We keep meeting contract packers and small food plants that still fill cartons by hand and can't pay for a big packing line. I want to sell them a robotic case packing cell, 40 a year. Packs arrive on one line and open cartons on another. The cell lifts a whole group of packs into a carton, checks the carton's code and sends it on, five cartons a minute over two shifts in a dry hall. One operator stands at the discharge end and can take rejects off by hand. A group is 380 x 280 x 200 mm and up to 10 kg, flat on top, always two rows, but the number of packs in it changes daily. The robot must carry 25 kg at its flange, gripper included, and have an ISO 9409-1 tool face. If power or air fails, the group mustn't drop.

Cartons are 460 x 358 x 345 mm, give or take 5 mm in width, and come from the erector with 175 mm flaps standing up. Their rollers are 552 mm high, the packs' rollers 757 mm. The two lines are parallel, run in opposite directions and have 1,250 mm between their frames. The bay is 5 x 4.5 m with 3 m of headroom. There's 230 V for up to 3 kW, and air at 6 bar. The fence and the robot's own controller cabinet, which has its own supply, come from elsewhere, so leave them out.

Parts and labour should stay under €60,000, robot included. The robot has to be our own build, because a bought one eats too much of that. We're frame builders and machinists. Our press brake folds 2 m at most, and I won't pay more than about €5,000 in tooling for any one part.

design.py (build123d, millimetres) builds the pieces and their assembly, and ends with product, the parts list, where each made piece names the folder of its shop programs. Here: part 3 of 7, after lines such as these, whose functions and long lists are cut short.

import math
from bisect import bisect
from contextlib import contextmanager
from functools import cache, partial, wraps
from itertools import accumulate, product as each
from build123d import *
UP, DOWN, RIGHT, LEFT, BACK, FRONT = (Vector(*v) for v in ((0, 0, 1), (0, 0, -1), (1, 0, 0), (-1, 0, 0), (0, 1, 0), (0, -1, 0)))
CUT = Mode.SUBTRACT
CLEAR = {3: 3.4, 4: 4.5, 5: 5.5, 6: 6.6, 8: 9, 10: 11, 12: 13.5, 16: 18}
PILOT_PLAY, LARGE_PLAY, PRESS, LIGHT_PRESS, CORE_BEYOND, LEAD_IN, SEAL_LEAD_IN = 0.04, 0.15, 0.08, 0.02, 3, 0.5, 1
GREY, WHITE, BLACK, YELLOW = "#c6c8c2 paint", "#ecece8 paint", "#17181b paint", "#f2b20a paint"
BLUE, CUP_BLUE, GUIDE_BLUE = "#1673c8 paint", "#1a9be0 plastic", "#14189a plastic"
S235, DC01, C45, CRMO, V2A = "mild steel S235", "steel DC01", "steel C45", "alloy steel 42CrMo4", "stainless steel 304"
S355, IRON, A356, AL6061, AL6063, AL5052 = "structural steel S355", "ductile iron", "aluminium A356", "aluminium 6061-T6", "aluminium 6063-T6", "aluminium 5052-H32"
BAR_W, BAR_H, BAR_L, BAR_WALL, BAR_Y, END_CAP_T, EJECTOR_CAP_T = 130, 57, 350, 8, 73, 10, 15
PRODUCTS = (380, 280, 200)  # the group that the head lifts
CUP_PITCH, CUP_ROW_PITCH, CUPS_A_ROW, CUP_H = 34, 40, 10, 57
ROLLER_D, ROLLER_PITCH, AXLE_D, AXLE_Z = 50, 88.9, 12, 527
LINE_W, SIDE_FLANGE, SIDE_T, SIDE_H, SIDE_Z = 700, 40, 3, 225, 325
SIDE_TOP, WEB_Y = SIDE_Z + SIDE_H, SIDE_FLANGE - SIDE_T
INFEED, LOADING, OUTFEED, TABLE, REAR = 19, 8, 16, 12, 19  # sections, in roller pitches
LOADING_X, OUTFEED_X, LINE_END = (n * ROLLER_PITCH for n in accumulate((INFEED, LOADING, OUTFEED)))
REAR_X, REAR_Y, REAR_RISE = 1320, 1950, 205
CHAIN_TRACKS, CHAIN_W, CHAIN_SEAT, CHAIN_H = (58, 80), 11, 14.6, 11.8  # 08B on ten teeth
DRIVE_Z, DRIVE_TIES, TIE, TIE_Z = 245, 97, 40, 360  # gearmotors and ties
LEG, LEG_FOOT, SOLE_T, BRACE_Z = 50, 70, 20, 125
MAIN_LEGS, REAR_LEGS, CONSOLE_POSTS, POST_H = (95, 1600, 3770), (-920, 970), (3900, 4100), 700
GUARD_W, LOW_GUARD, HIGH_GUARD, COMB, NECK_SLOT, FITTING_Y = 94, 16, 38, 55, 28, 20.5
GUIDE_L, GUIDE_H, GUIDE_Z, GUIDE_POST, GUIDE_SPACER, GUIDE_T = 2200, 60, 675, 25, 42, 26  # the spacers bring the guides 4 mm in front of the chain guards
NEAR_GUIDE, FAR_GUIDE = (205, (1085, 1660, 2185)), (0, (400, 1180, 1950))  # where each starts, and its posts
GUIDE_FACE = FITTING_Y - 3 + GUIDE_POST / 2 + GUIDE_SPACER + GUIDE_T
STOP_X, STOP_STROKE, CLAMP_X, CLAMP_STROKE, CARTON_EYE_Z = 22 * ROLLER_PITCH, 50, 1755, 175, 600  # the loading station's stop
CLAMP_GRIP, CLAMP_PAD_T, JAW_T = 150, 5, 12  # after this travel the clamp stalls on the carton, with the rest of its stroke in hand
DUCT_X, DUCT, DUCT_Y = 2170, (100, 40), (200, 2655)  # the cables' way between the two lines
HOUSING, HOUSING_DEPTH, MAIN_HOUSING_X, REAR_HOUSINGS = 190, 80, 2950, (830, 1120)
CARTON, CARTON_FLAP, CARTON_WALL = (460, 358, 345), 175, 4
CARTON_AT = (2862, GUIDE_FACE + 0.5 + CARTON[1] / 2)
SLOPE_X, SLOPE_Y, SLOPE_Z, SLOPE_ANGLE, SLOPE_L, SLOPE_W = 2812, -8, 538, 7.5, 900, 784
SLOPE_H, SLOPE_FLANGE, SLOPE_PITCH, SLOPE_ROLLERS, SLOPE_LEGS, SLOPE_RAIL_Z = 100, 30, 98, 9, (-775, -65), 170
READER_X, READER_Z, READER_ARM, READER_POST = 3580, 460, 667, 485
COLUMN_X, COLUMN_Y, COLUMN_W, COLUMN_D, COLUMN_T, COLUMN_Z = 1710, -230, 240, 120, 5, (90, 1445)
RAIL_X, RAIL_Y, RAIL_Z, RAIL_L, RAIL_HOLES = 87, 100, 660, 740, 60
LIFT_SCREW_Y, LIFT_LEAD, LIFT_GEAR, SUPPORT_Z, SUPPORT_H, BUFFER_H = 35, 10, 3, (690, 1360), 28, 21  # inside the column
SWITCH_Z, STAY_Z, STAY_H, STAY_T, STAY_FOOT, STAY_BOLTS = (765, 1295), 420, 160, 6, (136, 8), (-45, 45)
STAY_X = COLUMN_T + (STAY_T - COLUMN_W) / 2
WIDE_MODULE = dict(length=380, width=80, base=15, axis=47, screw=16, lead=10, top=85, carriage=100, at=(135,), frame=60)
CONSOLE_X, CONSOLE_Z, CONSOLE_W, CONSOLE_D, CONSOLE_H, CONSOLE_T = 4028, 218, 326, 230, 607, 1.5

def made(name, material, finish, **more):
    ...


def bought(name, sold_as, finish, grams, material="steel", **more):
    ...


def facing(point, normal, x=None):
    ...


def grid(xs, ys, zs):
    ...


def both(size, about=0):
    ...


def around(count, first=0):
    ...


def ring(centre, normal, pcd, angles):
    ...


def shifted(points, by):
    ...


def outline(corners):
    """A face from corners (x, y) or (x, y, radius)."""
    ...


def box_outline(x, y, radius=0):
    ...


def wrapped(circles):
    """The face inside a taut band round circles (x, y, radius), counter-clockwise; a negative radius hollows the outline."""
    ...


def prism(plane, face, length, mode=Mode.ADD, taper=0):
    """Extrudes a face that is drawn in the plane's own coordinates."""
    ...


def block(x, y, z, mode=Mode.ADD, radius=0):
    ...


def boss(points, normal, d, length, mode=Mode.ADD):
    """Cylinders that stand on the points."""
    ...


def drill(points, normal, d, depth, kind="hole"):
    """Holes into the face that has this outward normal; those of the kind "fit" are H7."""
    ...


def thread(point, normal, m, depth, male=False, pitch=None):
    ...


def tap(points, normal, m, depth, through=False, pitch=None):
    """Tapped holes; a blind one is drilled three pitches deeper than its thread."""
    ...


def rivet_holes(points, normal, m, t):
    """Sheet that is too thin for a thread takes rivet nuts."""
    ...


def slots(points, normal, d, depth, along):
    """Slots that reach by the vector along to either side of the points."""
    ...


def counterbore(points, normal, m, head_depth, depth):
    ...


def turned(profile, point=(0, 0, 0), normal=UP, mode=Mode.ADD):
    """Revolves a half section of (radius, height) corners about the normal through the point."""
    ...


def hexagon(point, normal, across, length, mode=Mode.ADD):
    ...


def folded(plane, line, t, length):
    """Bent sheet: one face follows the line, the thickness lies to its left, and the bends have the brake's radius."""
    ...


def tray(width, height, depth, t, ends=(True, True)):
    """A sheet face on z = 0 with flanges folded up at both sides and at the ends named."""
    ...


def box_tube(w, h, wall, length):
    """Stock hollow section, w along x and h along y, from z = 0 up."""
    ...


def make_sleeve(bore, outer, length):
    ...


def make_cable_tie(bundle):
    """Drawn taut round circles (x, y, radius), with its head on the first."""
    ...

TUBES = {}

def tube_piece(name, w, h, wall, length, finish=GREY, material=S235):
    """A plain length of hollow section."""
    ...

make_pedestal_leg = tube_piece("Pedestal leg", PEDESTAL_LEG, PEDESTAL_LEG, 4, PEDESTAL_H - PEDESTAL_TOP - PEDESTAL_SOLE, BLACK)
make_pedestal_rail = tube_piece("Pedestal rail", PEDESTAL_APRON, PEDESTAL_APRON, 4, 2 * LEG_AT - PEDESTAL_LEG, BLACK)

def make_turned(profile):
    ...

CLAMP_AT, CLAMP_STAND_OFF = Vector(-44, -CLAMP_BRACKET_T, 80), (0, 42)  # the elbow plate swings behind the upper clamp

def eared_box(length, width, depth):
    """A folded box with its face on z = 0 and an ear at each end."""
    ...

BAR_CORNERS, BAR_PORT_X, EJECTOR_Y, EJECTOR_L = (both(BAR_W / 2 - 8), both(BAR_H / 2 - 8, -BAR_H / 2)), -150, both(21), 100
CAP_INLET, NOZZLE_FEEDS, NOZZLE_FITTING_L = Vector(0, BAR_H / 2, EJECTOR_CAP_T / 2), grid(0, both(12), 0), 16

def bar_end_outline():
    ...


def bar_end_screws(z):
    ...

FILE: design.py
@made("Bar gasket", "rubber NBR", "black rubber")
def make_bar_gasket():
    with BuildPart() as gasket:
        prism(Plane.XY, bar_end_outline(), 1)
        block(both(BAR_W / 2 - 16), both(BAR_H / 2 - BAR_WALL), (0, 1), CUT, 2)
        drill(bar_end_screws(1), UP, CLEAR[5], 1)
    return gasket.part

@bought("Vacuum ejector", "multi-stage vacuum ejector cartridge M16 with silencer, non-return valve and 4 mm push-in nozzle, 6 bar, 90 kPa", "white plastic", 25, "acetal (POM)")
def make_vacuum_ejector():
    with BuildPart() as ejector:
        turned([(2, -EJECTOR_L), (4, -EJECTOR_L), (4, -92), (6.5, -92), (6.5, -EJECTOR_CAP_T), (8, -EJECTOR_CAP_T), (8, 0), (10, 0), (10, 3), (4.5, 3), (4.5, -70), (0.6, -70), (0.6, -80), (2, -84)])
        drill(grid(6.5, 0, (-35, -62)), RIGHT, 6, 13)
        thread((0, 0, 0), UP, 16, EJECTOR_CAP_T, True)
    return ejector.part


def make_push_in(m, stub, tube, length):
    """A straight fitting that seals on z = 0."""
    with BuildPart() as fitting:
        turned([(0.3 * m, -stub), (m / 2, -stub), (m / 2, 0), (tube / 2 + 2.5, 0), (tube / 2 + 2.5, length), (tube / 2 + 0.05, length), (tube / 2 + 0.05, 4), (0.3 * m, 4)])
        thread((0, 0, 0), UP, m, stub, True)
    return fitting.part


make_air_inlet = bought("Air inlet", "push-in fitting 8 mm, M8, with sealing ring", "white plastic", 9, "PBT-GF30")(partial(make_push_in, 8, 7, 8, 22))
make_nozzle_fitting = bought("Nozzle fitting", "push-in fitting 4 mm, M5, with sealing ring", "nickel", 4, "brass")(partial(make_push_in, 5, 4, 4, NOZZLE_FITTING_L))


@bought("Suction cup", "bellows suction cup 32 mm, 2.5 folds, silicone, on an M8 stem with flow restrictor", CUP_BLUE, 16, "silicone")
def make_suction_cup():
    with BuildPart() as cup:
        turned([(2, 7), (4, 7), (4, 0), (6.5, 0), (6.5, -12), (9, -13), (9, -22), (16, -28), (9.5, -33), (16, -39), (9.5, -45), (16, 1 - CUP_H), (16, -CUP_H), (14.5, -CUP_H), (6, -45), (6, -16), (2, -16)])
        thread((0, 0, 7), UP, 8, 7, True)
    return cup.part


# ---------------------------------------------------------------- conveyor frames
def roller_xs(count):
    return [(k + 0.5) * ROLLER_PITCH for k in range(count)]


def channel(length, height, flange):
    folded(Plane.YZ, [(0, 0), (flange, 0), (flange, height), (0, height)], SIDE_T, length)


TAKE_UP, CABLE_PORT = 8, 36


def make_side(count, guard=(), posts=(), fittings=(), bolts=(), port=(), tail=None):
    """A side channel with its roller holes, and a slot where a tail roller tightens a belt; guards and posts go on its top flange, fittings on its web."""
    on_web = lambda points: [Vector(x, WEB_Y, z - SIDE_Z) for x, z in points]
    with BuildPart() as side:
        channel(count * ROLLER_PITCH, SIDE_H, SIDE_FLANGE)
        drill(grid(roller_xs(count), WEB_Y, AXLE_Z - SIDE_Z), FRONT, CLEAR[8], SIDE_T)
        if tail is not None:
            slots((roller_xs(count)[tail], WEB_Y, AXLE_Z - SIDE_Z), FRONT, CLEAR[8], SIDE_T, RIGHT * TAKE_UP)
        if guard:
            rivet_holes(grid(guard, FITTING_Y - 3, SIDE_H), UP, 6, SIDE_T)
        if posts:
            drill(grid(posts, FITTING_Y - 3, SIDE_H), UP, CLEAR[8], SIDE_T)
        if fittings:
            rivet_holes(on_web(fittings), FRONT, 6, SIDE_T)
        for points, d in bolts:
            drill(on_web(points), FRONT, d, SIDE_T)
        if port:
            drill(on_web(port), FRONT, CABLE_PORT, SIDE_T)
    return side.part


TERMINAL_BOX_AT, TERMINAL_BOX, AIR_UNIT_AT, AIR_VALVE_AT = (860, 428), (240, 155, 100), (1075, 365), (1165, 460)
TERMINAL_BOX_SCREWS = list(each(both(TERMINAL_BOX[0] / 2 + 11, TERMINAL_BOX_AT[0]), both(50, TERMINAL_BOX_AT[1])))
TERMINAL_INLET = Vector(TERMINAL_BOX_AT[0] + 80, WEB_Y - TERMINAL_BOX[2] + 35, TERMINAL_BOX_AT[1] - TERMINAL_BOX[1] / 2)
pair = lambda at, apart: [(x, at[1]) for x in both(apart / 2, at[0])]
DUMP_VALVE_AT, STATION_VALVES_AT, VALVE_BOLTS = (1330, 400), (1992, 403), 64  # inside the frame
stacked = lambda at, apart: [(at[0], z) for z in both(apart / 2, at[1])]
INFEED_GUARD_SCREWS, LOADING_GUARD_SCREWS, FAR_GUARD_SCREWS, REAR_GUARD_SCREWS = (20, 470, 915, 1340), (312, 458, 915), (120, 650, 1300), (60, 820)
JAW_SCREWS = LOADING_GUARD_SCREWS[:2]
GUARD_SPLIT, REAR_GUARD_L, REAR_GUARD_X, BARRIER_X = 1400, 880, (0, 1130), 250
GAP_GUARD_X, GAP_GUARD_L, GAP_GUARD_SCREWS = 911, 218, (40, 180)
READER_ON_SIDE, ARM_REST_Z, READER_PORT, BOX_PORT = (READER_X - OUTFEED_X, READER_Z), READER_Z - 55, (READER_X + 70, READER_Z + 10), (TERMINAL_BOX_AT[0], 385)
REAR_L, TABLE_L, TABLE_WALL_SCREWS = REAR * ROLLER_PITCH, TABLE * ROLLER_PITCH, (130, 300, 500, 700, 990)
LANE_SCREWS = TABLE_WALL_SCREWS[1:-1]
# Far sides are turned round, so their x runs against the flow.
side_piece = lambda name, count, **holes: made(name, S235, GREY)(partial(make_side, count, **holes))
make_infeed_near_side = side_piece("Infeed near side", INFEED, guard=INFEED_GUARD_SCREWS, posts=NEAR_GUIDE[1][:2], port=[BOX_PORT],
                                   fittings=TERMINAL_BOX_SCREWS + pair((TERMINAL_BOX_AT[0], 455), 150) + pair(AIR_UNIT_AT, 58) + pair(AIR_VALVE_AT, 44),
                                   bolts=[([(COLUMN_X + STAY_X + x, STAY_Z + z) for x, z in each(STAY_BOLTS, STAY_BOLTS)], CLEAR[10]), (stacked(DUMP_VALVE_AT, VALVE_BOLTS), CLEAR[6])])
make_infeed_far_side = side_piece("Infeed far side", INFEED, posts=[LOADING_X - x for x in FAR_GUIDE[1][:2]])
make_loading_near_side = side_piece("Loading near side", LOADING, guard=[GUARD_SPLIT + x - LOADING_X for x in LOADING_GUARD_SCREWS], posts=[NEAR_GUIDE[1][2] - LOADING_X],
                                    bolts=[(stacked((STATION_VALVES_AT[0] - LOADING_X, STATION_VALVES_AT[1]), VALVE_BOLTS), CLEAR[6])])
make_loading_far_side = side_piece("Loading far side", LOADING, posts=[OUTFEED_X - FAR_GUIDE[1][2]])
make_outfeed_near_side = side_piece("Outfeed near side", OUTFEED, bolts=[(pair(READER_ON_SIDE, 40), CLEAR[8]), (pair((READER_ON_SIDE[0], ARM_REST_Z), 44), CLEAR[6])], port=[(READER_PORT[0] - OUTFEED_X, READER_PORT[1])])
make_outfeed_far_side = side_piece("Outfeed far side", OUTFEED, guard=FAR_GUARD_SCREWS, posts=[LINE_END - MAIN_HOUSING_X])
make_rear_near_side = side_piece("Rear near side", REAR)
make_rear_far_side = side_piece("Rear far side", REAR, guard=[REAR_GUARD_X[0] + x for x in REAR_GUARD_SCREWS] + [GAP_GUARD_X + x for x in GAP_GUARD_SCREWS] + [REAR_GUARD_X[1] + REAR_GUARD_SCREWS[0]], posts=[REAR_L - x for x in REAR_HOUSINGS])
make_table_near_side = side_piece("Table near side", TABLE, guard=TABLE_WALL_SCREWS, tail=0)
make_table_far_side = side_piece("Table far side", TABLE, guard=[REAR_GUARD_X[1] + REAR_GUARD_SCREWS[1] - REAR_L] + [TABLE_L - x for x in LANE_SCREWS], tail=-1)

END_PLATE_T, JOINT_BOLTS, TAKE_UP_BOLT, TAKE_UP_EYE = 6, (45, 165), 65, (18, 9)


def end_plate(tail=False):
    """At the belt's tail, a notch beside the web lets the take-up bolt through."""
    with BuildPart() as plate:
        prism(Plane.YZ, outline([(0, SIDE_T), (WEB_Y, SIDE_T, 5), (WEB_Y, SIDE_H - SIDE_T, 5), (0, SIDE_H - SIDE_T)]), END_PLATE_T)
        drill(grid(0, 17, JOINT_BOLTS), LEFT, CLEAR[8], END_PLATE_T)
        if tail:
            slots((0, WEB_Y, AXLE_Z - SIDE_Z), LEFT, CLEAR[8], END_PLATE_T, BACK * (TAKE_UP_EYE[1] / 2))
    return plate.part


make_end_plate = made("End plate", S235, GREY)(end_plate)
make_tail_plate = made("Tail plate", S235, GREY)(partial(end_plate, True))


@bought("Take-up bolt", f"eye bolt DIN 444 B M8 x {TAKE_UP_BOLT}, threaded to the eye", "zinc steel", 35)
def make_take_up_bolt():
    """Its eye lies under the tail roller's axle bolt. The nut on each side tensions the belt and squares the roller."""
    d, wide = TAKE_UP_EYE
    with BuildPart() as bolt:
        boss((0, -wide / 2, 0), BACK, d, wide)
        boss((0, 0, 0), RIGHT, 8, TAKE_UP_BOLT)
        drill((0, -wide / 2, 0), FRONT, 8.2, wide)
        thread((TAKE_UP_BOLT, 0, 0), RIGHT, 8, TAKE_UP_BOLT - d, True)
    return bolt.part


@made("Reader backing", S235, GREY)
def make_reader_backing():
    """Stiffens the web behind the reader's arm."""
    with BuildPart() as plate:
        prism(Plane.XZ, box_outline((-90, 47), (ARM_REST_Z - 20, READER_Z + 35), 5), -END_PLATE_T)
        drill(grid(both(20), 0, READER_Z), FRONT, CLEAR[8], END_PLATE_T)
        tap(grid(both(22), 0, ARM_REST_Z), FRONT, 6, END_PLATE_T, True)
    return plate.part


STAY_BACKING_T = 8


@made("Stay backing", S235, GREY)
def make_stay_backing():
    """Spreads the load of the column's stay over the web."""
    with BuildPart() as plate:
        prism(Plane.XZ, box_outline(both(STAY_FOOT[0] / 2), (-STAY_H / 2, 66), 5), -STAY_BACKING_T)
        tap(grid(STAY_BOLTS, 0, STAY_BOLTS), FRONT, 10, STAY_BACKING_T, True)
    return plate.part


INSIDE = LINE_W - 2 * SIDE_FLANGE
make_cross_tie = tube_piece("Cross tie", TIE, TIE, 2, INSIDE)
make_main_leg = tube_piece("Main leg", LEG, LEG, 3, SIDE_Z - LEG_FOOT)
make_rear_leg = tube_piece("Rear leg", LEG, LEG, 3, SIDE_Z + REAR_RISE - LEG_FOOT)
make_stub_leg = tube_piece("Stub leg", LEG, LEG, 3, SIDE_Z - BRACE_Z - LEG / 2)
make_leg_rail = tube_piece("Leg rail", LEG, LEG, 3, LINE_W - 2 * LEG)
make_infeed_brace = tube_piece("Infeed brace", LEG, LEG, 3, MAIN_LEGS[1] - MAIN_LEGS[0] - LEG)
make_near_brace = tube_piece("Near brace", LEG, LEG, 3, CONSOLE_POSTS[1] - MAIN_LEGS[1])
make_prop_leg = tube_piece("Prop leg", LEG, LEG, 3, BRACE_Z + LEG / 2 - LEG_FOOT)
make_prop_rail = tube_piece("Prop rail", LEG, LEG, 3, (LINE_W - 3 * LEG) / 2)
DUCT_SCREWS = both(DUCT[0] / 2 + 12, DUCT_X)
TUBES["Far brace"], TUBES["Rear brace"] = ((LEG, LEG, 3, b - a - LEG) for a, b in (MAIN_LEGS[1:], REAR_LEGS))


def make_duct_brace(name, start):
    """Begins at this x of the cell, and carries the cable duct."""
    with BuildPart() as brace:
        box_tube(*TUBES[name])
        rivet_holes(grid(0, LEG / 2, [x - start for x in DUCT_SCREWS]), BACK, 6, 3)
    return brace.part


make_far_brace = made("Far brace", S235, GREY)(partial(make_duct_brace, "Far brace", MAIN_LEGS[1] + LEG / 2))
make_rear_brace = made("Rear brace", S235, GREY)(partial(make_duct_brace, "Rear brace", REAR_X + REAR_LEGS[0] + LEG / 2))
DUCT_RESTS = (LINE_W - LEG / 2, REAR_Y + LEG / 2, REAR_Y + LINE_W - LEG / 2)


@bought("Cable duct", f"steel cable trunking {DUCT[0]} x {DUCT[1]} with lid and foot flanges, cut to {DUCT_Y[1] - DUCT_Y[0]}", GREY, 7800)
def make_cable_duct():
    with BuildPart() as duct:
        block(both(DUCT[0] / 2 + 22), DUCT_Y, (0, 1.5))
        block(both(DUCT[0] / 2), DUCT_Y, (0, DUCT[1]))
        block(both(DUCT[0] / 2 - 1.2), DUCT_Y, (1.5, DUCT[1] - 1.2), CUT)
        drill(grid([x - DUCT_X for x in DUCT_SCREWS], DUCT_RESTS, 0), DOWN, 9, 1.5)
    return duct.part


CONSOLE_BOLT_Z = (30, 440)
TUBES["Console post"] = (LEG, LEG, 3, POST_H - BRACE_Z - LEG / 2)


@made("Console post", S235, GREY)
def make_console_post():
    foot = BRACE_Z + LEG / 2
    with BuildPart() as post:
        box_tube(*TUBES["Console post"])
        rivet_holes(grid(0, -LEG / 2, [CONSOLE_Z + z - foot for z in CONSOLE_BOLT_Z]), FRONT, 6, 3)
    return post.part


TRAY_Y, TRAY_LIP, TRAY_ENDS = (56, 160), 22, (MAIN_LEGS[0] - LEG / 2, MAIN_LEGS[1], MAIN_LEGS[2] + LEG / 2)


def make_cable_tray(length):
    with BuildPart() as duct:
        folded(Plane.YZ, [(TRAY_Y[0], TRAY_LIP), (TRAY_Y[0], 0), (TRAY_Y[1], 0), (TRAY_Y[1], TRAY_LIP)], 1.5, length)
    return duct.part


for _name, _length in (("Short cable tray", TRAY_ENDS[1] - TRAY_ENDS[0]), ("Long cable tray", TRAY_ENDS[2] - TRAY_ENDS[1])):
    bought(_name, f"plain steel cable tray 100 x 22, cut to {_length:g}", GREY, round(1.7 * _length))(partial(make_cable_tray, _length))


def make_foot_plate(w, h):
    with BuildPart() as plate:
        block(both(w / 2), both(h / 2), (-SOLE_T, 0), radius=6)
        tap((0, 0, 0), UP, 16, SOLE_T, True)
    return plate.part


make_leg_sole = made("Leg sole", S235, GREY)(partial(make_foot_plate, LEG, LEG))
make_slope_sole = made("Slope sole", S235, GREY)(partial(make_foot_plate, 40, 60))


@bought("Levelling foot", "levelling foot M16 x 75 with an 85 mm pad", "#2c2a2b plastic", 330)
def make_levelling_foot():
    with BuildPart() as foot:
        turned([(0, 0), (42.5, 0), (42.5, 9, 3), (24, 27, 14), (12, 30), (0, 30)])
        hexagon((0, 0, 30), UP, 17, 10)
        boss((0, 0, 40), UP, 16, 75)
        thread((0, 0, 115), UP, 16, 75, True)
    return foot.part


# ---------------------------------------------------------------- rollers and their drive
def make_roller_axle(length):
    with BuildPart() as axle:
        boss((0, 0, 0), BACK, AXLE_D, length)
        tap((0, 0, 0), FRONT, 8, 16, True)
        tap((0, length, 0), BACK, 8, 16, True)
    return axle.part


TABLE_BELT_W, TABLE_BELT_T, TABLE_BELT_Y = 480, 3, (GUARD_W + LINE_W - SIDE_FLANGE) / 2
CROWN = 0.6  # a belt roller is so much higher under the belt's middle half than at its ends


def make_roller_tube(length, sprockets, crown):
    """Steel tube on two sealed bearings."""
    r, bore, start, end = ROLLER_D / 2 - crown, AXLE_D / 2 + 0.05, 57 if sprockets else 5, length - 5
    head, middle = [(bore, 5)], [(r + crown, y) for y in both(TABLE_BELT_W / 4, TABLE_BELT_Y - SIDE_FLANGE) if crown]
    if sprockets:
        head += [(11, 5)] + [p for y in CHAIN_TRACKS for p in ((11, y - SIDE_FLANGE - 4), (CHAIN_SEAT, y - SIDE_FLANGE - 4), (CHAIN_SEAT, y - SIDE_FLANGE + 4), (11, y - SIDE_FLANGE + 4))] + [(11, start)]
    with BuildPart() as tube:
        turned(head + [(r - 2, start), (r, start + 2), *middle, (r, end - 2), (r - 2, end), (bore, end), (bore, end - 14), (r - 1.5, end - 14), (r - 1.5, start + 14), (bore + 2, start + 14), (bore + 2, 17), (bore, 17)], normal=BACK)
    return tube.part


SLOPE_INSIDE = SLOPE_W - 2 * SLOPE_FLANGE
for _kind, _length, _sprockets, _crown, _finish, _sold, _grams in (
        ("Driven", INSIDE, True, 0, "stainless steel", "conveyor roller 50 x 620 with two 08B sprockets and ball bearings", 1450),
        ("Gravity", SLOPE_INSIDE, False, 0, "stainless steel", "gravity conveyor roller 50 x 724 with ball bearings", 1400),
        ("Belt", INSIDE, True, CROWN, "black rubber", "crowned belt roller 50 x 620 with rubber lagging, two 08B sprockets and ball bearings", 1900)):
    bought(f"{_kind} roller axle", _sold, "zinc steel", round(0.88 * _length))(partial(make_roller_axle, _length))
    bought(f"{_kind} roller", _sold, _finish, _grams, V2A)(partial(make_roller_tube, _length, _sprockets, _crown))


def make_band(centres, seat, thick, width):
    """A closed chain or belt round wheels in the x-z plane, centred on y = 0."""
    with BuildPart() as band:
        for radius, mode in ((seat + thick, Mode.ADD), (seat, CUT)):
            prism(Plane.XZ.offset(-width / 2), wrapped([(x, z, radius) for x, z in centres]), width, mode)
    return band.part


make_roller_chain = bought("Roller chain", "roller chain loop 08B-1, 24 links", "blackened steel", 210)(partial(make_band, [(0, 0), (ROLLER_PITCH, 0)], CHAIN_SEAT, CHAIN_H, CHAIN_W))
make_drive_chain = bought("Drive chain", "roller chain loop 08B-1, 62 links", "blackened steel", 540)(partial(make_band, [(0, DRIVE_Z - AXLE_Z), (ROLLER_PITCH / 2, 0), (-ROLLER_PITCH / 2, 0)], CHAIN_SEAT, CHAIN_H, CHAIN_W))
make_table_belt = bought("Table belt", "rubber conveyor belt 480 x 2110 with a bare fabric underside for slider beds and a laced joint", "black rubber", 3400, "rubber NBR")(partial(make_band, [(0, 0), (TABLE_L - ROLLER_PITCH, 0)], ROLLER_D / 2, TABLE_BELT_T, TABLE_BELT_W))
MOTOR_PLATE_Y, SHROUD_Z, SHROUD_Y, LID_Z, CHAIN_TAKE_UP, DRIVE_HALF = 105, (190, 322), 24, 172, 6, DRIVE_TIES - TIE / 2
CHAIN_FLOOR_Z, CHAIN_FLOOR_T, DRIVE_SLOT_Y = 492, 2, 66
GEARMOTOR = "AC gear motor 90 frame, 200 W, 15:1, 100 rpm, 15 N m, with built-on inverter 230 V 2.4 A, ramps and 24 V inputs"


def gearmotor_bolts(y):
    return ring((0, y, DRIVE_Z), FRONT, 104, around(4, 45))


@made("Motor plate", S235, GREY)
def make_motor_plate():
    """The gearmotor slides in slots to tighten its chain."""
    with BuildPart() as plate:
        block(both(DRIVE_HALF), (MOTOR_PLATE_Y - 6, MOTOR_PLATE_Y), (SHROUD_Z[0], CHAIN_FLOOR_Z + 5))
        slots((0, MOTOR_PLATE_Y, DRIVE_Z), BACK, 37, 6, UP * CHAIN_TAKE_UP)
        slots(gearmotor_bolts(MOTOR_PLATE_Y), BACK, CLEAR[6], 6, UP * CHAIN_TAKE_UP)
    return plate.part


@bought("Gearmotor", GEARMOTOR, "#34363a paint", 6300, "aluminium")
def make_gearmotor():
    with BuildPart() as motor:
        prism(Plane.XZ, box_outline(both(45), both(45), 8), -66)
        turned([(0, 66), (44, 66), (44, 190), (47, 190), (47, 225, 8), (0, 225)], normal=BACK)
        block((40, 92), (75, 185), both(36), radius=4)
        boss((0, 0, 0), FRONT, 36, 4)
        drill((0, -4, 0), FRONT, 15.1, 60)
        tap(shifted(gearmotor_bolts(0), DOWN * DRIVE_Z), FRONT, 6, 14)
    return motor.part


@bought("Gearmotor shaft", GEARMOTOR, "steel", 130)
def make_gearmotor_shaft():
    with BuildPart() as shaft:
        boss((0, 55, 0), FRONT, 15, 87)
        block((0, 9.5), (-31, -8), both(2.5))
    return shaft.part


SET_SCREW_AT = Vector(0, 11, 13.5)


@bought("Drive sprocket", "sprocket 08B-1, 10 teeth, bore 15 with keyway and M5 set screw hole", "blackened steel", 90)
def make_drive_sprocket():
    """Its teeth are left out beyond the circle that the chain lies on."""
    with BuildPart() as sprocket:
        bore = (15 + PILOT_PLAY) / 2
        turned([(bore, -4), (CHAIN_SEAT, -4), (CHAIN_SEAT, 4), (13.5, 4), (13.5, 17), (bore + 0.5, 17), (bore, 16.5)], normal=BACK)
        block((0, 9.8), (-4, 17), both(2.5), CUT)
        tap(SET_SCREW_AT, UP, 5, 6.5, True)
    return sprocket.part


LID_SCREW = (SHROUD_Y + 10, sum(SHROUD_Z) / 2)


@made("Drive shroud", DC01, GREY)
def make_drive_shroud():
    with BuildPart() as shroud:
        folded(Plane.XZ.offset(6 - MOTOR_PLATE_Y), [(-DRIVE_HALF, SHROUD_Z[1]), (-DRIVE_HALF, SHROUD_Z[0]), (DRIVE_HALF, SHROUD_Z[0]), (DRIVE_HALF, SHROUD_Z[1])], SIDE_T, MOTOR_PLATE_Y - 6 - SHROUD_Y)
        for way in (LEFT, RIGHT):
            rivet_holes((way.X * DRIVE_HALF, *LID_SCREW), way, 4, SIDE_T)
    return shroud.part


@made("Shroud cheek", DC01, GREY)
def make_shroud_cheek():
    """Carries the shroud's wall up to the chain floor."""
    with BuildPart() as cheek:
        block((0, SIDE_T), (SIDE_FLANGE + 1, MOTOR_PLATE_Y - 6), (SHROUD_Z[1], CHAIN_FLOOR_Z))
    return cheek.part


@made("Drive lid", DC01, YELLOW)
def make_drive_lid():
    with BuildPart() as lid:
        w = DRIVE_HALF + 1.7
        folded(Plane.XY.offset(LID_Z), [(-w, LID_SCREW[0] + 10), (-w, 4), (w, 4), (w, LID_SCREW[0] + 10)], 1.5, SHROUD_Z[1] - LID_Z)
        drill((w, *LID_SCREW), RIGHT, CLEAR[4], 2 * w)
    return lid.part


# ---------------------------------------------------------------- guards, guides and fittings
ZONE_1_DRIVE, ZONE_2_DRIVE, ZONE_3_DRIVE = 4, 4, 6  # each gearmotor lies so many pitches from its zone's first end
REAR_CHAINS_TO = REAR_L + ROLLER_PITCH / 2 + 30


def make_chain_floor(length, drive):
    """Shuts the chains off from below."""
    x = both(DRIVE_HALF - SIDE_T, drive * ROLLER_PITCH)
    with BuildPart() as strip:
        prism(Plane.XY, outline([(0, SIDE_FLANGE), (length, SIDE_FLANGE), (length, GUARD_W), (x[1], GUARD_W), (x[1], DRIVE_SLOT_Y, 3), (x[0], DRIVE_SLOT_Y, 3), (x[0], GUARD_W), (0, GUARD_W)]), CHAIN_FLOOR_T)
    return strip.part


make_infeed_chain_floor = made("Infeed chain floor", DC01, GREY)(partial(make_chain_floor, OUTFEED_X, ZONE_1_DRIVE))
make_outfeed_chain_floor = made("Outfeed chain floor", DC01, GREY)(partial(make_chain_floor, OUTFEED * ROLLER_PITCH, ZONE_2_DRIVE))
make_rear_chain_floor = made("Rear chain floor", DC01, GREY)(partial(make_chain_floor, REAR_CHAINS_TO, ZONE_3_DRIVE))


def make_guard_end(height):
    """Closes a guard in front of the first sprocket."""
    with BuildPart() as end:
        prism(Plane.YZ, outline([(SIDE_FLANGE + 1, -COMB), (GUARD_W - 1.5, -COMB), (GUARD_W - 1.5, height - 1.5, 2), (-0.5, height - 1.5, 2), (-0.5, 1), (SIDE_FLANGE + 1, 1)]), 1.5)
    return end.part


make_low_guard_end = made("Low guard end", DC01, YELLOW)(partial(make_guard_end, LOW_GUARD))
make_high_guard_end = made("High guard end", DC01, YELLOW)(partial(make_guard_end, HIGH_GUARD))


def make_guard(start, length, height, screws_at, posts=(), fittings=(), chains_to=None):
    """Begins so far along its zone. Its inner lip is a comb that drops between the rollers and shuts the chains off from above."""
    with BuildPart() as guard:
        folded(Plane.YZ, [(GUARD_W, -COMB), (GUARD_W, height), (-2, height), (-2, -8)], 1.5, length)
        necks = [x - start for x in roller_xs(INFEED + LOADING) if -NECK_SLOT / 2 < x - start < length + NECK_SLOT / 2]
        slots(grid(necks, GUARD_W, AXLE_Z - SIDE_TOP - 20), BACK, NECK_SLOT, 1.5, UP * 20)
        for neck, end in ((necks[0], 0), (necks[-1], length)):
            if NECK_SLOT / 2 < abs(end - neck) < NECK_SLOT:  # too little is left for a tooth
                block((neck, end), both(2, GUARD_W), (-COMB, AXLE_Z - SIDE_TOP + NECK_SLOT / 2), CUT)
        if chains_to:
            block((chains_to - start, length), both(2, GUARD_W), (-COMB, 4.5), CUT)
        drill(grid(screws_at, FITTING_Y - 3, height), UP, CLEAR[6], 1.5)
        for x in posts:
            block(both(GUIDE_POST / 2 + 2, x), both(GUIDE_POST / 2 + 1, FITTING_Y - 3), (height - 1.5, height), CUT, 2)
        if fittings:
            rivet_holes(grid(fittings, 55, height), UP, 3, 1.5)
    return guard.part


make_infeed_guard = made("Infeed guard", DC01, YELLOW)(partial(make_guard, 0, GUARD_SPLIT - 1, LOW_GUARD, INFEED_GUARD_SCREWS, NEAR_GUIDE[1][:1]))
make_loading_guard = made("Loading guard", DC01, YELLOW)(partial(make_guard, GUARD_SPLIT, OUTFEED_X - GUARD_SPLIT, LOW_GUARD, LOADING_GUARD_SCREWS, [x - GUARD_SPLIT for x in NEAR_GUIDE[1][1:]]))
make_outfeed_guard = made("Outfeed guard", DC01, YELLOW)(partial(make_guard, 0, OUTFEED * ROLLER_PITCH - 2, HIGH_GUARD, FAR_GUARD_SCREWS, [LINE_END - MAIN_HOUSING_X]))
make_rear_guard = made("Rear guard", DC01, YELLOW)(partial(make_guard, REAR_GUARD_X[0], REAR_GUARD_L + 30, HIGH_GUARD, REAR_GUARD_SCREWS, [REAR_L - x for x in REAR_HOUSINGS]))
make_table_guard = made("Table guard", DC01, YELLOW)(partial(make_guard, REAR_GUARD_X[1], REAR_GUARD_L, HIGH_GUARD, REAR_GUARD_SCREWS, fittings=both(90, BARRIER_X), chains_to=REAR_CHAINS_TO))
make_gap_guard = made("Gap guard", V2A, "stainless steel")(partial(make_guard, GAP_GUARD_X, GAP_GUARD_L, HIGH_GUARD, GAP_GUARD_SCREWS))
for _name, _length in (("Low guard spacer", LOW_GUARD - 1.5), ("High guard spacer", HIGH_GUARD - 1.5), ("Guide spacer", GUIDE_SPACER), ("Bracket spacer", CLAMP_STAND_OFF[1])):
    bought(_name, f"steel spacer sleeve 12 x 6.4 x {_length:g}", "zinc steel", round(0.65 * _length))(partial(make_sleeve, 6.4, 12, _length))

GUIDE_SCREWS = both(15, GUIDE_Z - SIDE_TOP)
BARS = {"Guide post": GUIDE_Z + 38 - SIDE_TOP, "Short sensor post": 232, "Long sensor post": 310}


def make_post(name):
    top, face = BARS[name], GUIDE_POST / 2
    with BuildPart() as post:
        block(both(face), both(face), (0, top))
        tap((0, 0, 0), DOWN, 8, 20)
        if name == "Guide post":
            drill(grid(0, face, GUIDE_SCREWS), BACK, CLEAR[6], GUIDE_POST)
            tap(grid(face, 0, both(12, CARTON_EYE_Z - SIDE_TOP)), RIGHT, 3, 8)
        else:
            tap(grid(0, face, (top - 22, top - 150)), BACK, 5, 12)
            tap(grid(face, 0, both(12, top - 115)), RIGHT, 3, 8)
    return post.part


make_guide_post = made("Guide post", AL6061, "aluminium")(partial(make_post, "Guide post"))
make_short_sensor_post = made("Short sensor post", S235, YELLOW)(partial(make_post, "Short sensor post"))
make_long_sensor_post = made("Long sensor post", S235, YELLOW)(partial(make_post, "Long sensor post"))


def guide_section():
    h = GUIDE_H / 2
    back = [(0, h), (0, 25), (2, 25), (2, 22), (0, 22), (0, 8), (2, 8), (2, 5), (0, 5)]
    voids = [[(8, z - 11.5), (16, z - 11.5), (16, z + 11.5), (8, z + 11.5)] for z in (-13.5, 13.5)]
    edge = [(20, h), (9, h), (9, h - 1), (4, h - 1), (4, h)]
    half = edge + back
    return [half + [(y, -z) for y, z in half[::-1]], *voids]


def liner_section():
    h = GUIDE_H / 2
    half = [(GUIDE_T, h + 4), (2, h + 4), (2, h), (5, h), (7.5, h - 0.6), (9, h - 0.6), (9, h), (20, h)]
    return [half + [(y, -z) for y, z in half[::-1]]]


def profile(sections, length):
    """An extrusion along x from its outer corners and those of its voids."""
    for k, corners in enumerate(sections):
        prism(Plane.YZ, outline(corners), length, CUT if k else Mode.ADD)


def make_guide_rail(posts):
    with BuildPart() as rail:
        profile(guide_section(), GUIDE_L)
        tap(grid(posts, 0, both(15)), FRONT, 6, 8, True)
    return rail.part


make_near_guide_rail = made("Near guide rail", AL6063, "aluminium")(partial(make_guide_rail, [x - NEAR_GUIDE[0] for x in NEAR_GUIDE[1]]))
make_far_guide_rail = made("Far guide rail", AL6063, "aluminium")(partial(make_guide_rail, [FAR_GUIDE[0] + GUIDE_L - x for x in FAR_GUIDE[1]]))


@made("Guide liner", "HDPE", GUIDE_BLUE)
def make_guide_liner():
    with BuildPart() as liner:
        profile(liner_section(), GUIDE_L)
    return liner.part


@made("Sensor housing", DC01, YELLOW)
def make_sensor_housing():
    """Its face lies on z = 0, and its open end toward -y."""
    with BuildPart() as housing:
        tray(HOUSING, HOUSING, HOUSING_DEPTH, 1.5, (False, True))
        drill(grid(0, (HOUSING / 2 - 30, HOUSING / 2 - 158), 0), DOWN, CLEAR[5], 1.5)
        drill((19, HOUSING / 2 - 123, 0), DOWN, 8, 1.5)
    return housing.part


@made("Housing back", DC01, YELLOW)
def make_housing_back():
    with BuildPart() as back:
        block(both(HOUSING / 2), both(HOUSING / 2), (0, 1.5), radius=3)
    return back.part


@bought("Photo-eye", "diffuse photoelectric sensor, 24 V PNP, 30 mA, with M8 plug", "#2a6fb8 plastic", 20, "PBT-GF30")
def make_photo_eye():
    with BuildPart() as eye:
        block(both(16), both(10), (0, 12), radius=2)
        drill(grid(both(12), 0, 0), DOWN, CLEAR[3], 12)
    return eye.part


@bought("Home switch", "inductive proximity switch 18 x 18 x 45 on a foot, sensing at the side, 5 mm range on any metal, 24 V PNP", "#2a8fd0 plastic", 35, "PBT-GF30")
def make_home_switch():
    with BuildPart() as switch:
        block(both(18), both(9), (0, 4), radius=2)
        block(both(9), both(9), (4, 45), radius=2)
        drill(grid(both(14), 0, 0), DOWN, CLEAR[3], 4)
    return switch.part


@bought("Light barrier", "diffuse light array 210 mm with background suppression, range 600 mm, 24 V PNP", "stainless steel", 240, "aluminium")
def make_light_barrier():
    with BuildPart() as bar:
        block(both(105), both(15), (0, 28), radius=3)
        block((40, 70), both(10), (28, 48), radius=3)
        drill(grid(both(90), 0, 28), UP, 7, 25)
        drill(grid(both(90), 0, 28), UP, CLEAR[3], 28)
    return bar.part


@made("Terminal box", V2A, "stainless steel")
def make_terminal_box():
    """Its face lies on z = 0; its ears lie on the conveyor's web."""
    w, h, d = TERMINAL_BOX[0] / 2, TERMINAL_BOX[1] / 2, TERMINAL_BOX[2]
    with BuildPart() as box:
        eared_box(*TERMINAL_BOX)
        drill(grid(both(w + 11), both(50), d), UP, CLEAR[6], 1.5)
        drill((-80, -h, 35), FRONT, 34, 1.5)
    return box.part


@bought("Field terminals", "terminal strip, 16 poles 2.5 mm2, 24 A", "grey plastic", 160, "PA6")
def make_field_terminals():
    with BuildPart() as strip:
        block(both(85), both(15), (0, 4))
        block(both(64), both(20), (4, 38), radius=2)
        drill(grid([8 * k - 60 for k in range(16)], both(11), 38), UP, 4.5, 6)
        drill(grid(both(75), 0, 0), DOWN, CLEAR[6], 4)
    return strip.part


@bought("Filter regulator", "air filter regulator G1/4 with gauge and bracket, 6 bar", "#3a3b40 paint", 420, "aluminium")
def make_filter_regulator():
    with BuildPart() as unit:
        block(both(39), (-3, 0), (-14, 14))
        block(both(20), (-100, 0), (-17, -14))
        turned([(0, -145), (6, -145), (6, -132), (17, -126, 5), (17, -80), (0, -80)], (0, -80, 0))
        block(both(21), (-101, -59), (-80, -38), radius=4)
        turned([(0, -38), (15, -38), (15, -8), (18, -8), (17, 16, 3), (0, 16)], (0, -80, 0))
        boss((0, -101, -58), FRONT, 40, 20)
        boss((-36, -80, -58), RIGHT, 16, 72)
        drill(grid(both(29), 0, 0), BACK, CLEAR[6], 3)
    return unit.part


@bought("Flap valve", "5/2 solenoid valve G1/8, 24 V 3 W, with push-in fittings", "aluminium", 240, "aluminium")
def make_flap_valve():
    with BuildPart() as valve:
        block(both(30), (-4, 0), both(12))
        block(both(14), (-80, 0), (-32, 30), radius=3)
        boss(grid(0, (-50, -68), -32), DOWN, 13, 14)
        drill(grid(both(22), 0, 0), BACK, CLEAR[6], 4)
    return valve.part


def make_inner_valve(width, depth, ports):
    """Bolted to the inside of a web; its push-in fittings point along the flow."""
    with BuildPart() as valve:
        block(both(width / 2), (0, depth), both(44), radius=2)
        boss(grid(width / 2, depth - 15, ports), RIGHT, 13, 14)
        tap(grid(0, 0, both(VALVE_BOLTS / 2)), FRONT, 6, 12)
    return valve.part


DUMP_VALVE, STATION_VALVES = (44, 50, (-30, 0, 30)), (24, 80, (-36, -18, 0, 18, 36))
make_dump_valve = bought("Dump valve", "lockable soft-start and dump valve 3/2 G1/4, normally closed, 24 V 3 W, with silencer and two outlets", "aluminium", 380, "aluminium")(partial(make_inner_valve, *DUMP_VALVE))
make_station_valves = bought("Station valves", "manifold with two 5/2 solenoid valves G1/8, 24 V 2 x 3 W, with push-in fittings", "aluminium", 420, "aluminium")(partial(make_inner_valve, *STATION_VALVES))


# ---------------------------------------------------------------- the loading station's stop and side clamp
RAM_BODY, RAM_EXTRA, RAM_RODS, RAM_PLATE, RAM_BAR, RAM_MOUNT_T = (40, 93), 38, both(32), 12, (20, 200, 60), 8
RAM_BOLTS, RAM_BAR_SCREWS = grid(0, both(18.5), (-30, -70)), grid(0, both(15), 0)

def make_ram_body(stroke):
    """A guided cylinder's body, with its front on z = 0."""
    length = stroke + RAM_EXTRA
    with BuildPart() as body:
        block(both(RAM_BODY[0] / 2), both(RAM_BODY[1] / 2), (-length, 0), radius=3)
        boss(grid(0, -RAM_BODY[1] / 2, (-12, 12 - length)), FRONT, 12, 14)
        boss((0, 0, 10 - length), UP, 25, stroke + 12, CUT)
        drill((0, 0, 0), UP, 12.1, 17)
        drill(grid(0, RAM_RODS, 0), UP, 16.1, length)
        drill(shifted(RAM_BOLTS, RIGHT * (RAM_BODY[0] / 2)), RIGHT, CLEAR[6], RAM_BODY[0])
    return body.part


def make_ram(stroke):
    """Piston, rod, guide rods and plate."""
    length = stroke + RAM_EXTRA
    with BuildPart() as ram:
        block(both(15), both(45), (2, RAM_PLATE), radius=3)
        boss(grid(0, RAM_RODS, 2), DOWN, 16, length)
        turned([(0, 10 - length), (12.45, 10 - length), (12.45, 22 - length), (6, 22 - length), (6, 2), (0, 2)])
        tap(shifted(RAM_BAR_SCREWS, UP * RAM_PLATE), UP, 6, RAM_PLATE - 2, True)
    return ram.part


for _name, _stroke, _grams in (("Stop", STOP_STROKE, 1300), ("Clamp", CLAMP_STROKE, 2400)):
    _sold = f"guided air cylinder, bore 25, stroke {_stroke}, 6 bar, with flow controls and two reed switches"
    bought(f"{_name} cylinder", _sold, "aluminium", round(0.6 * _grams), "aluminium")(partial(make_ram_body, _stroke))
    bought(f"{_name} ram", _sold, "steel", round(0.4 * _grams))(partial(make_ram, _stroke))


@made("Cylinder plate", S235, GREY)
def make_cylinder_plate():
    with BuildPart() as plate:
        prism(Plane.YZ, box_outline(both(55), (-128, RAM_PLATE), 5), RAM_MOUNT_T)
        tap(RAM_BOLTS, LEFT, 6, RAM_MOUNT_T, True)
    return plate.part


@made("Carton bar", AL6061, "aluminium")
def make_carton_bar():
    """One rises between two rollers as the stop; the other pushes the carton against the jaw."""
    with BuildPart() as bar:
        block(both(RAM_BAR[0] / 2), both(RAM_BAR[1] / 2), (0, RAM_BAR[2]))
        counterbore(shifted(RAM_BAR_SCREWS, UP * RAM_BAR[2]), UP, 6, 8, RAM_BAR[2])
    return bar.part


@made("Clamp pad", "rubber NBR", "black rubber")
def make_clamp_pad():
    with BuildPart() as pad:
        block(both(RAM_BAR[0] / 2), both(RAM_BAR[1] / 2), (0, CLAMP_PAD_T), radius=2)
        drill(RAM_BAR_SCREWS, DOWN, 8, CLAMP_PAD_T)  # for the key
    return pad.part


@made("Carton jaw", S235, YELLOW)
def make_carton_jaw():
    """Lies on the chain guard, flush with the near guide, so that the clamp squeezes the carton across its stiff bottom; both ends lead the carton in."""
    face, ends = both(110, CLAMP_X), both(160, CLAMP_X)
    with BuildPart() as jaw:
        prism(Plane.XY, outline([(ends[0], 45, 6), (LOADING_X, 45, 6), (LOADING_X, 0, 6), (ends[1], 0, 6), (ends[1], GUARD_W - 2, 6), (face[1], GUIDE_FACE), (face[0], GUIDE_FACE), (ends[0], GUARD_W - 2, 6)]), JAW_T)
        drill(grid([GUARD_SPLIT + x for x in JAW_SCREWS], FITTING_Y - 3, 0), DOWN, CLEAR[6], JAW_T)
    return jaw.part


ON_STOP = Pos(STOP_X, CARTON_AT[1], TIE_Z + TIE / 2 + STOP_STROKE + RAM_EXTRA)
ON_CLAMP = facing((CLAMP_X, GUIDE_FACE + CARTON[1] + CLAMP_GRIP + CLAMP_PAD_T + RAM_BAR[2] + RAM_PLATE, SIDE_TOP + RAM_MOUNT_T + RAM_BODY[0] / 2), FRONT, DOWN)
LOAD_X = STOP_X - RAM_BAR[0] / 2 - CARTON[0] / 2


# ---------------------------------------------------------------- belt table at the head of the rear line
BED_L, BED_SKIN = TABLE_L - ROLLER_PITCH - 70, 0.5
STAND_X, STAND_Z, GROUP_AT, GROUP_SWITCH, STOP_PLATE_L, STOP_T = (320, 720), (560, 1012), (700, 945), (387, 997), 660, 5
FINGER_PLATE_T, FINGER_AT, FINGER_EYES = 12, (-62, -105), (207, 353)
TUBES["Stop finger"] = (40, 80, 4, 533)


@made("Slider bed", DC01, GREY)
def make_slider_bed():
    """Carries the belt's upper run."""
    with BuildPart() as bed:
        folded(Plane.XZ.offset(-INSIDE), [(BED_L, -30), (BED_L, 0), (0, 0), (0, -30)], 2, INSIDE)
    return bed.part


@made("Bed skin", V2A, "stainless steel")
def make_bed_skin():
    """Bright sheet, bonded to the painted bed."""
    with BuildPart() as skin:
        block((5, BED_L - 5), both(250, INSIDE + SIDE_FLANGE - TABLE_BELT_Y), (0, BED_SKIN), radius=10)
    return skin.part


@made("Table wall", V2A, "stainless steel")
def make_table_wall():
    with BuildPart() as wall:
        folded(Plane.YZ.offset(68), [(0, 75), (0, 0), (36, 0)], 2, TABLE_L - 78)
        drill(grid(TABLE_WALL_SCREWS, FITTING_Y - 3, 0), DOWN, CLEAR[6], 2)
    return wall.part


# Two low guides over the belt close the rows up from the rollers' whole width and centre them under the head
LANE_Y, LANE_W, LANE_X, LANE_T, LANE_PACKING = LINE_W - TABLE_BELT_Y, PRODUCTS[1] + 10, (200, 680, TABLE_L - 10), 20, 8  # the lane's end, its throat and its mouth
LANE_FEET = {"Near": FITTING_Y - 3, "Far": LINE_W - FITTING_Y + 3}
BUSH_L, BUSH_FLANGE_T = 12, 2  # the screws clamp steel bushes, round which the plastic has room to grow
make_lane_bush = bought("Lane bush", f"flanged compression limiter for M6, 12 x {BUSH_L}, flange 20 x {BUSH_FLANGE_T}", "zinc steel", 12)(
    partial(make_turned, [(CLEAR[6] / 2, 0), (6, 0), (6, BUSH_L), (10, BUSH_L), (10, BUSH_L + BUSH_FLANGE_T), (CLEAR[6] / 2, BUSH_L + BUSH_FLANGE_T)]))


def lane_guide_outline(side):
    (end, throat, mouth), (near, far), comb = LANE_X, both(LANE_W / 2, LANE_Y), LINE_W - GUARD_W - 0.5
    if side == "Near":
        return outline([(end, 5, 5), (mouth, 5, 5), (mouth, SIDE_FLANGE - 5, 5), (throat, near, 200), (end, near, 5)])
    return outline([(end, far, 5), (throat, far, 200), (mouth, comb, 0.5), (throat + 55, comb, 10), (throat + 55, LINE_W - 5, 5), (end, LINE_W - 5, 5)])


def make_lane_guide(side):
    with BuildPart() as guide:
        prism(Plane.XY, lane_guide_outline(side), LANE_T)
        drill(grid(LANE_SCREWS, LANE_FEET[side], LANE_T), UP, 22, LANE_T - BUSH_L, "counterbore")
        drill(grid(LANE_SCREWS, LANE_FEET[side], BUSH_L), UP, 14, BUSH_L)
    return guide.part


make_near_lane_guide = made("Near lane guide", "HDPE", "white plastic")(partial(make_lane_guide, "Near"))
make_far_lane_guide = made("Far lane guide", "HDPE", "white plastic")(partial(make_lane_guide, "Far"))


@made("Lane packing", AL5052, "aluminium")
def make_lane_packing():
    """Lifts a lane guide clear of the belt."""
    with BuildPart() as strip:
        block((LANE_X[0], LANE_SCREWS[-1] + 30), both(12.5), (0, LANE_PACKING), radius=5)
        drill(grid(LANE_SCREWS, 0, 0), DOWN, 7, LANE_PACKING)
    return strip.part


@made("Table apron", S235, "#2b2a28 paint")
def make_table_apron():
    with BuildPart() as apron:
        prism(Plane.XZ, outline([(20, SIDE_H), (20, SIDE_H - 30), (330, 0, 20), (TABLE_L - 20, 0), (TABLE_L - 20, SIDE_H)]), 3)
        slots(grid(roller_xs(TABLE)[0], 0, AXLE_Z - SIDE_Z), BACK, 20, 3, RIGHT * TAKE_UP)  # for the spanner
        drill((roller_xs(TABLE)[-1], 0, AXLE_Z - SIDE_Z), BACK, 20, 3)
    return apron.part


def module_feet(module):
    return grid((45, module["length"] - 45), both(30), 0) if module is WIDE_MODULE else grid((module["length"] - 85, module["length"] - 10), 0, 0)


@made("Slide stand", S235, GREY)
def make_slide_stand():
    with BuildPart() as stand:
        prism(Plane.XZ, box_outline(STAND_X, (STAND_Z[0] - 30, STAND_Z[1]), 10), -8)
        slots((STAND_X[0], 0, REAR_RISE + AXLE_Z), FRONT, 30, 8, RIGHT * 10)  # lets the belt's take-up bolt in
        tap([Vector(GROUP_AT[0] - p.X, 0, GROUP_AT[1] + p.Y) for p in module_feet(WIDE_MODULE)], FRONT, 6, 8, True)
        tap(grid(both(14, GROUP_SWITCH[0]), 0, GROUP_SWITCH[1]), FRONT, 3, 8, True)
    return stand.part


CARRIAGE_SCREWS = grid(both(30), both(25), 0)


@made("Stop plate", V2A, "stainless steel")
def make_stop_plate():
    """Fences the belt's far side, and goes with the finger."""
    with BuildPart() as plate:
        folded(Plane.XY.offset(-140), [(-38, -STOP_T), (STOP_PLATE_L - 42, -STOP_T), (STOP_PLATE_L - 42, 50)], STOP_T, 207)
        drill([Vector(p.X, 0, p.Y) for p in CARRIAGE_SCREWS], BACK, CLEAR[6], STOP_T)
    return plate.part


@made("Finger plate", S235, BLACK)
def make_finger_plate():
    with BuildPart() as plate:
        prism(Plane.XZ, box_outline((-88, 45), (-152, 40), 6), FINGER_PLATE_T)
        drill([Vector(p.X, 0, p.Y) for p in CARRIAGE_SCREWS], BACK, CLEAR[6], FINGER_PLATE_T)
    return plate.part


@made("Stop finger", S235, BLACK)
def make_stop_finger():
    """Spans the whole belt, and gathers the products where the head picks them; an eye on it sees each of the two rows."""
    with BuildPart() as finger:
        box_tube(*TUBES["Stop finger"])
        tap(grid(0, 40, [z for eye in FINGER_EYES for z in both(12, eye)]), BACK, 3, 4, True)
    return finger.part


BOX_BOARD, BOX_BROWN, FLAP_SLOT, FLAP_CORNER = "corrugated carton 460 x 358 x 345, flaps up", "#b98a55 paint", 7, 18


@bought("Carton", BOX_BOARD, BOX_BROWN, 460, "card", prop=True)
def make_carton():
    w, d = CARTON[0] / 2, CARTON[1] / 2
    with BuildPart() as carton:
        block(both(w), both(d), (0, CARTON[2]), radius=3)
        block(both(w - CARTON_WALL), both(d - CARTON_WALL), (6, CARTON[2]), CUT)
    return carton.part


def make_carton_flap(width):
    """Folds outward about the crease along its lower outer edge."""
    with BuildPart() as flap:
        left, right = both(width / 2 - FLAP_SLOT)
        prism(Plane.YZ, outline([(left, 0), (right, 0), (right, CARTON_FLAP, FLAP_CORNER), (left, CARTON_FLAP, FLAP_CORNER)]), -CARTON_WALL)
    return flap.part


for _name, _width, _grams in (("end", CARTON[1], 35), ("side", CARTON[0], 45)):
    bought(f"Carton {_name} flap", BOX_BOARD, BOX_BROWN, _grams, "card", prop=True)(partial(make_carton_flap, _width))


# ---------------------------------------------------------------- sloping section
SLOPE_XS = [SLOPE_L / 2 + SLOPE_PITCH * (k - (SLOPE_ROLLERS - 1) / 2) for k in range(SLOPE_ROLLERS)]
SLOPE_LEG, SLOPE_AXLE_Z, SLOPE_RISE = (40, 60, 3), SLOPE_H - 22, math.tan(math.radians(SLOPE_ANGLE))


def slope_underside(y):
    return SLOPE_Z - SLOPE_H / math.cos(math.radians(SLOPE_ANGLE)) + (y - SLOPE_Y) * SLOPE_RISE


@made("Slope side", S235, WHITE)
def make_slope_side():
    with BuildPart() as side:
        channel(SLOPE_L, SLOPE_H, SLOPE_FLANGE)
        drill(grid(SLOPE_XS, SLOPE_FLANGE, SLOPE_AXLE_Z), BACK, CLEAR[8], SIDE_T)
        drill(grid((15, SLOPE_L - 15), 12, SLOPE_H), UP, CLEAR[6], SIDE_T)
    return side.part


@made("Slope end plate", S235, WHITE)
def make_slope_end_plate():
    with BuildPart() as plate:
        web = SLOPE_FLANGE - SIDE_T
        prism(Plane.YZ, outline([(0, SIDE_T), (web, SIDE_T, 5), (web, SLOPE_H - SIDE_T, 5), (0, SLOPE_H - SIDE_T)]), 3)
    return plate.part


def make_slope_leg(y):
    top = slope_underside(y) - LEG_FOOT
    with BuildPart() as leg:
        box_tube(*SLOPE_LEG, top + 10)
        prism(Plane.YZ.offset(-30), outline([(-40, top - 40 * SLOPE_RISE), (40, top + 40 * SLOPE_RISE), (40, top + 20), (-40, top + 20)]), 60, CUT)
    return leg.part


make_low_slope_leg = made("Low slope leg", S235, WHITE)(partial(make_slope_leg, SLOPE_LEGS[0]))
make_high_slope_leg = made("High slope leg", S235, WHITE)(partial(make_slope_leg, SLOPE_LEGS[1]))
STRETCHER_PLATE_T, STRETCHER_SCREWS = 6, both(37)
STRETCHER_L = SLOPE_LEGS[1] - SLOPE_LEGS[0] - 40 - 2 * STRETCHER_PLATE_T
make_slope_stretcher = tube_piece("Slope stretcher", 40, 40, 2, STRETCHER_L, WHITE)
TUBES["Slope rail"] = (40, 40, 2, SLOPE_W - 80)


@made("Slope rail", S235, WHITE)
def make_slope_rail():
    with BuildPart() as rail:
        box_tube(*TUBES["Slope rail"])
        rivet_holes(grid(20, 0, [SLOPE_W / 2 - 40 + x for x in STRETCHER_SCREWS]), RIGHT, 6, 2)
    return rail.part


@made("Stretcher plate", S235, WHITE)
def make_stretcher_plate():
    with BuildPart() as plate:
        block(both(55), both(20), (0, STRETCHER_PLATE_T), radius=3)
        drill(grid(STRETCHER_SCREWS, 0, 0), DOWN, 7, STRETCHER_PLATE_T)
    return plate.part


@made("Slope gusset", S235, WHITE)
def make_slope_gusset():
    with BuildPart() as gusset:
        prism(Plane.YZ, outline([(-24, -75), (24, -75), (62, -20), (62, 3 + 62 * SLOPE_RISE), (-62, 3 - 62 * SLOPE_RISE), (-62, -32)]), 3)
    return gusset.part


TUBES["End bar"] = (30, 40, 3, SLOPE_W)


@made("End bar", V2A, "stainless steel")
def make_end_bar():
    with BuildPart() as bar:
        box_tube(*TUBES["End bar"])
        rivet_holes(grid(0, -20, (12, SLOPE_W - 12)), FRONT, 6, 3)
    return bar.part


def make_plug(w, h, wall_w, wall_h, deep):
    """Its ribs are drawn as a plain shank that fills the tube."""
    with BuildPart() as plug:
        block(both(w / 2), both(h / 2), (0, 4), radius=4)
        block(both(w / 2 - wall_w), both(h / 2 - wall_h), (-deep, 0), radius=3)
    return plug.part


make_bar_plug = bought("Bar plug", "ribbed tube plug 30 x 40", "black plastic", 6, "HDPE")(partial(make_plug, 30, 40, 3, 3, 7))
make_post_plug = bought("Post plug", "ribbed tube plug 50 x 50", "black plastic", 12, "HDPE")(partial(make_plug, 50, 50, 3, 3, 12))
make_finger_plug = bought("Finger plug", "ribbed tube plug 40 x 80", "black plastic", 16, "HDPE")(partial(make_plug, 40, 80, 4, 4, 12))
make_profile_cap = bought("Profile cap", "end cap for slotted profile 40 x 80", "black plastic", 14, "PA6")(partial(make_plug, 80, 40, 34, 9, 8))


# ---------------------------------------------------------------- code reader on its post
def slotted_section():
    """40 x 80 profile with six 8 mm slots; y is the wide way."""
    slot = [(-4, 0), (-4, 4), (-9, 4), (-9, 6), (-4, 11), (4, 11), (9, 6), (9, 4), (4, 4), (4, 0)]
    half = [(-38, -20)] + [(c + s, deep - 20) for c in (-20, 20) for s, deep in slot] + [(38, -20), (40, -18)] + [(40 - deep, s) for s, deep in slot] + [(40, 18)]
    return [half + [(-y, -z) for y, z in half], [(-6, -11), (6, -11), (6, 11), (-6, 11)]]


READER_SCREWS, CORNER, CORNER_SCREW = (READER_POST - 85, READER_POST - 125), 78, 50
READER_LEAD, READER_TIES = 43.2, (590, -474)  # where the reader's cable lies beside the profiles, and where ties hold it on post and arm
make_profile_tie = bought("Profile tie", "cable tie 4.8 x 300", "white plastic", 1.7, "PA6")(partial(make_cable_tie, [(READER_LEAD, 0, 3), (38, 18, 2), (-38, 18, 2), (-38, -18, 2), (38, -18, 2)]))


@made("Reader arm", AL6063, "aluminium")
def make_reader_arm():
    with BuildPart() as arm:
        profile(slotted_section(), READER_ARM)
        tap(grid(READER_ARM, both(20), 0), RIGHT, 8, 20)
        drill(grid(20, both(20), 20), UP, CLEAR[8], 40)
        tap((40 + CORNER_SCREW, 0, 20), UP, 5, 9, True)
    return arm.part


@made("Reader post", AL6063, "aluminium")
def make_reader_post():
    with BuildPart() as post:
        profile(slotted_section(), READER_POST)
        tap(grid(0, both(20), 0), LEFT, 8, 22)
        tap(grid((CORNER_SCREW, *READER_SCREWS), 0, 20), UP, 5, 9, True)
    return post.part


@bought("Corner bracket", "die-cast corner bracket 80 for slotted profile", "aluminium", 110, "aluminium")
def make_corner_bracket():
    with BuildPart() as bracket:
        prism(Plane.YZ.offset(-38), outline([(0, 0), (CORNER, 0), (CORNER, 6), (6, CORNER), (0, CORNER)]), 76)
        block(both(34), (5, CORNER), (5, CORNER), CUT)
        drill((0, CORNER_SCREW, 5), UP, CLEAR[5], 5)
        drill((0, 5, CORNER_SCREW), BACK, CLEAR[5], 5)
    return bracket.part


@made("Arm rest", DC01, "zinc steel")
def make_arm_rest():
    with BuildPart() as rest:
        folded(Plane.YZ.offset(-38), [(0, -52), (0, 0), (-60, 0)], 3, 76)
        drill(grid(both(22), 0, -35), BACK, CLEAR[6], 3)
    return rest.part


@bought("Code reader", "fixed barcode reader, 24 V 4 W, Ethernet, M12 plug", "black plastic", 210, "aluminium")
def make_code_reader():
    with BuildPart() as reader:
        block((-10, 45), (0, 4), both(32))
        block((12, 45), (4, 48), both(32), radius=5)
        boss((28, 20, -32), DOWN, 16, 32)
        drill(grid(0, 0, both(20)), FRONT, CLEAR[5], 4)
    return reader.part


# ---------------------------------------------------------------- column
HALF_COLUMN = COLUMN_W / 2
SUPPORT_SCREWS, RAIL_SCREWS = (-38, 0, 38), list(range(40, RAIL_L, RAIL_HOLES))
COLUMN_TOP, COLUMN_FEET = COLUMN_Z[1] + 10, grid(both(85), 95, 0)
GEARBOX_BOLTS, GEARBOX_H = grid(both(32), both(32, LIFT_SCREW_Y), COLUMN_TOP), 123


@made("Column", S235, GREY)
def make_column():
    with BuildPart() as column:
        folded(Plane.XY.offset(COLUMN_Z[0]), [(-HALF_COLUMN, COLUMN_D), (-HALF_COLUMN, 0), (HALF_COLUMN, 0), (HALF_COLUMN, COLUMN_D)], COLUMN_T, COLUMN_Z[1] - COLUMN_Z[0])
        drill(grid(SUPPORT_SCREWS, 0, SUPPORT_Z), FRONT, CLEAR[6], COLUMN_T)
        tap(grid(0, 0, SWITCH_Z), FRONT, 12, COLUMN_T, True, pitch=1)
        drill(grid(-75, 0, [800 + 115 * k for k in range(4)]), FRONT, 7, COLUMN_T)
    return column.part


@made("Column top", S235, GREY)
def make_column_top():
    with BuildPart() as plate:
        block(both(HALF_COLUMN), (-8, COLUMN_D), (-10, 0), radius=8)
        drill((0, LIFT_SCREW_Y, 0), UP, 50.4, 10)
        tap(shifted(GEARBOX_BOLTS, DOWN * COLUMN_TOP), UP, 6, 10, True)
    return plate.part
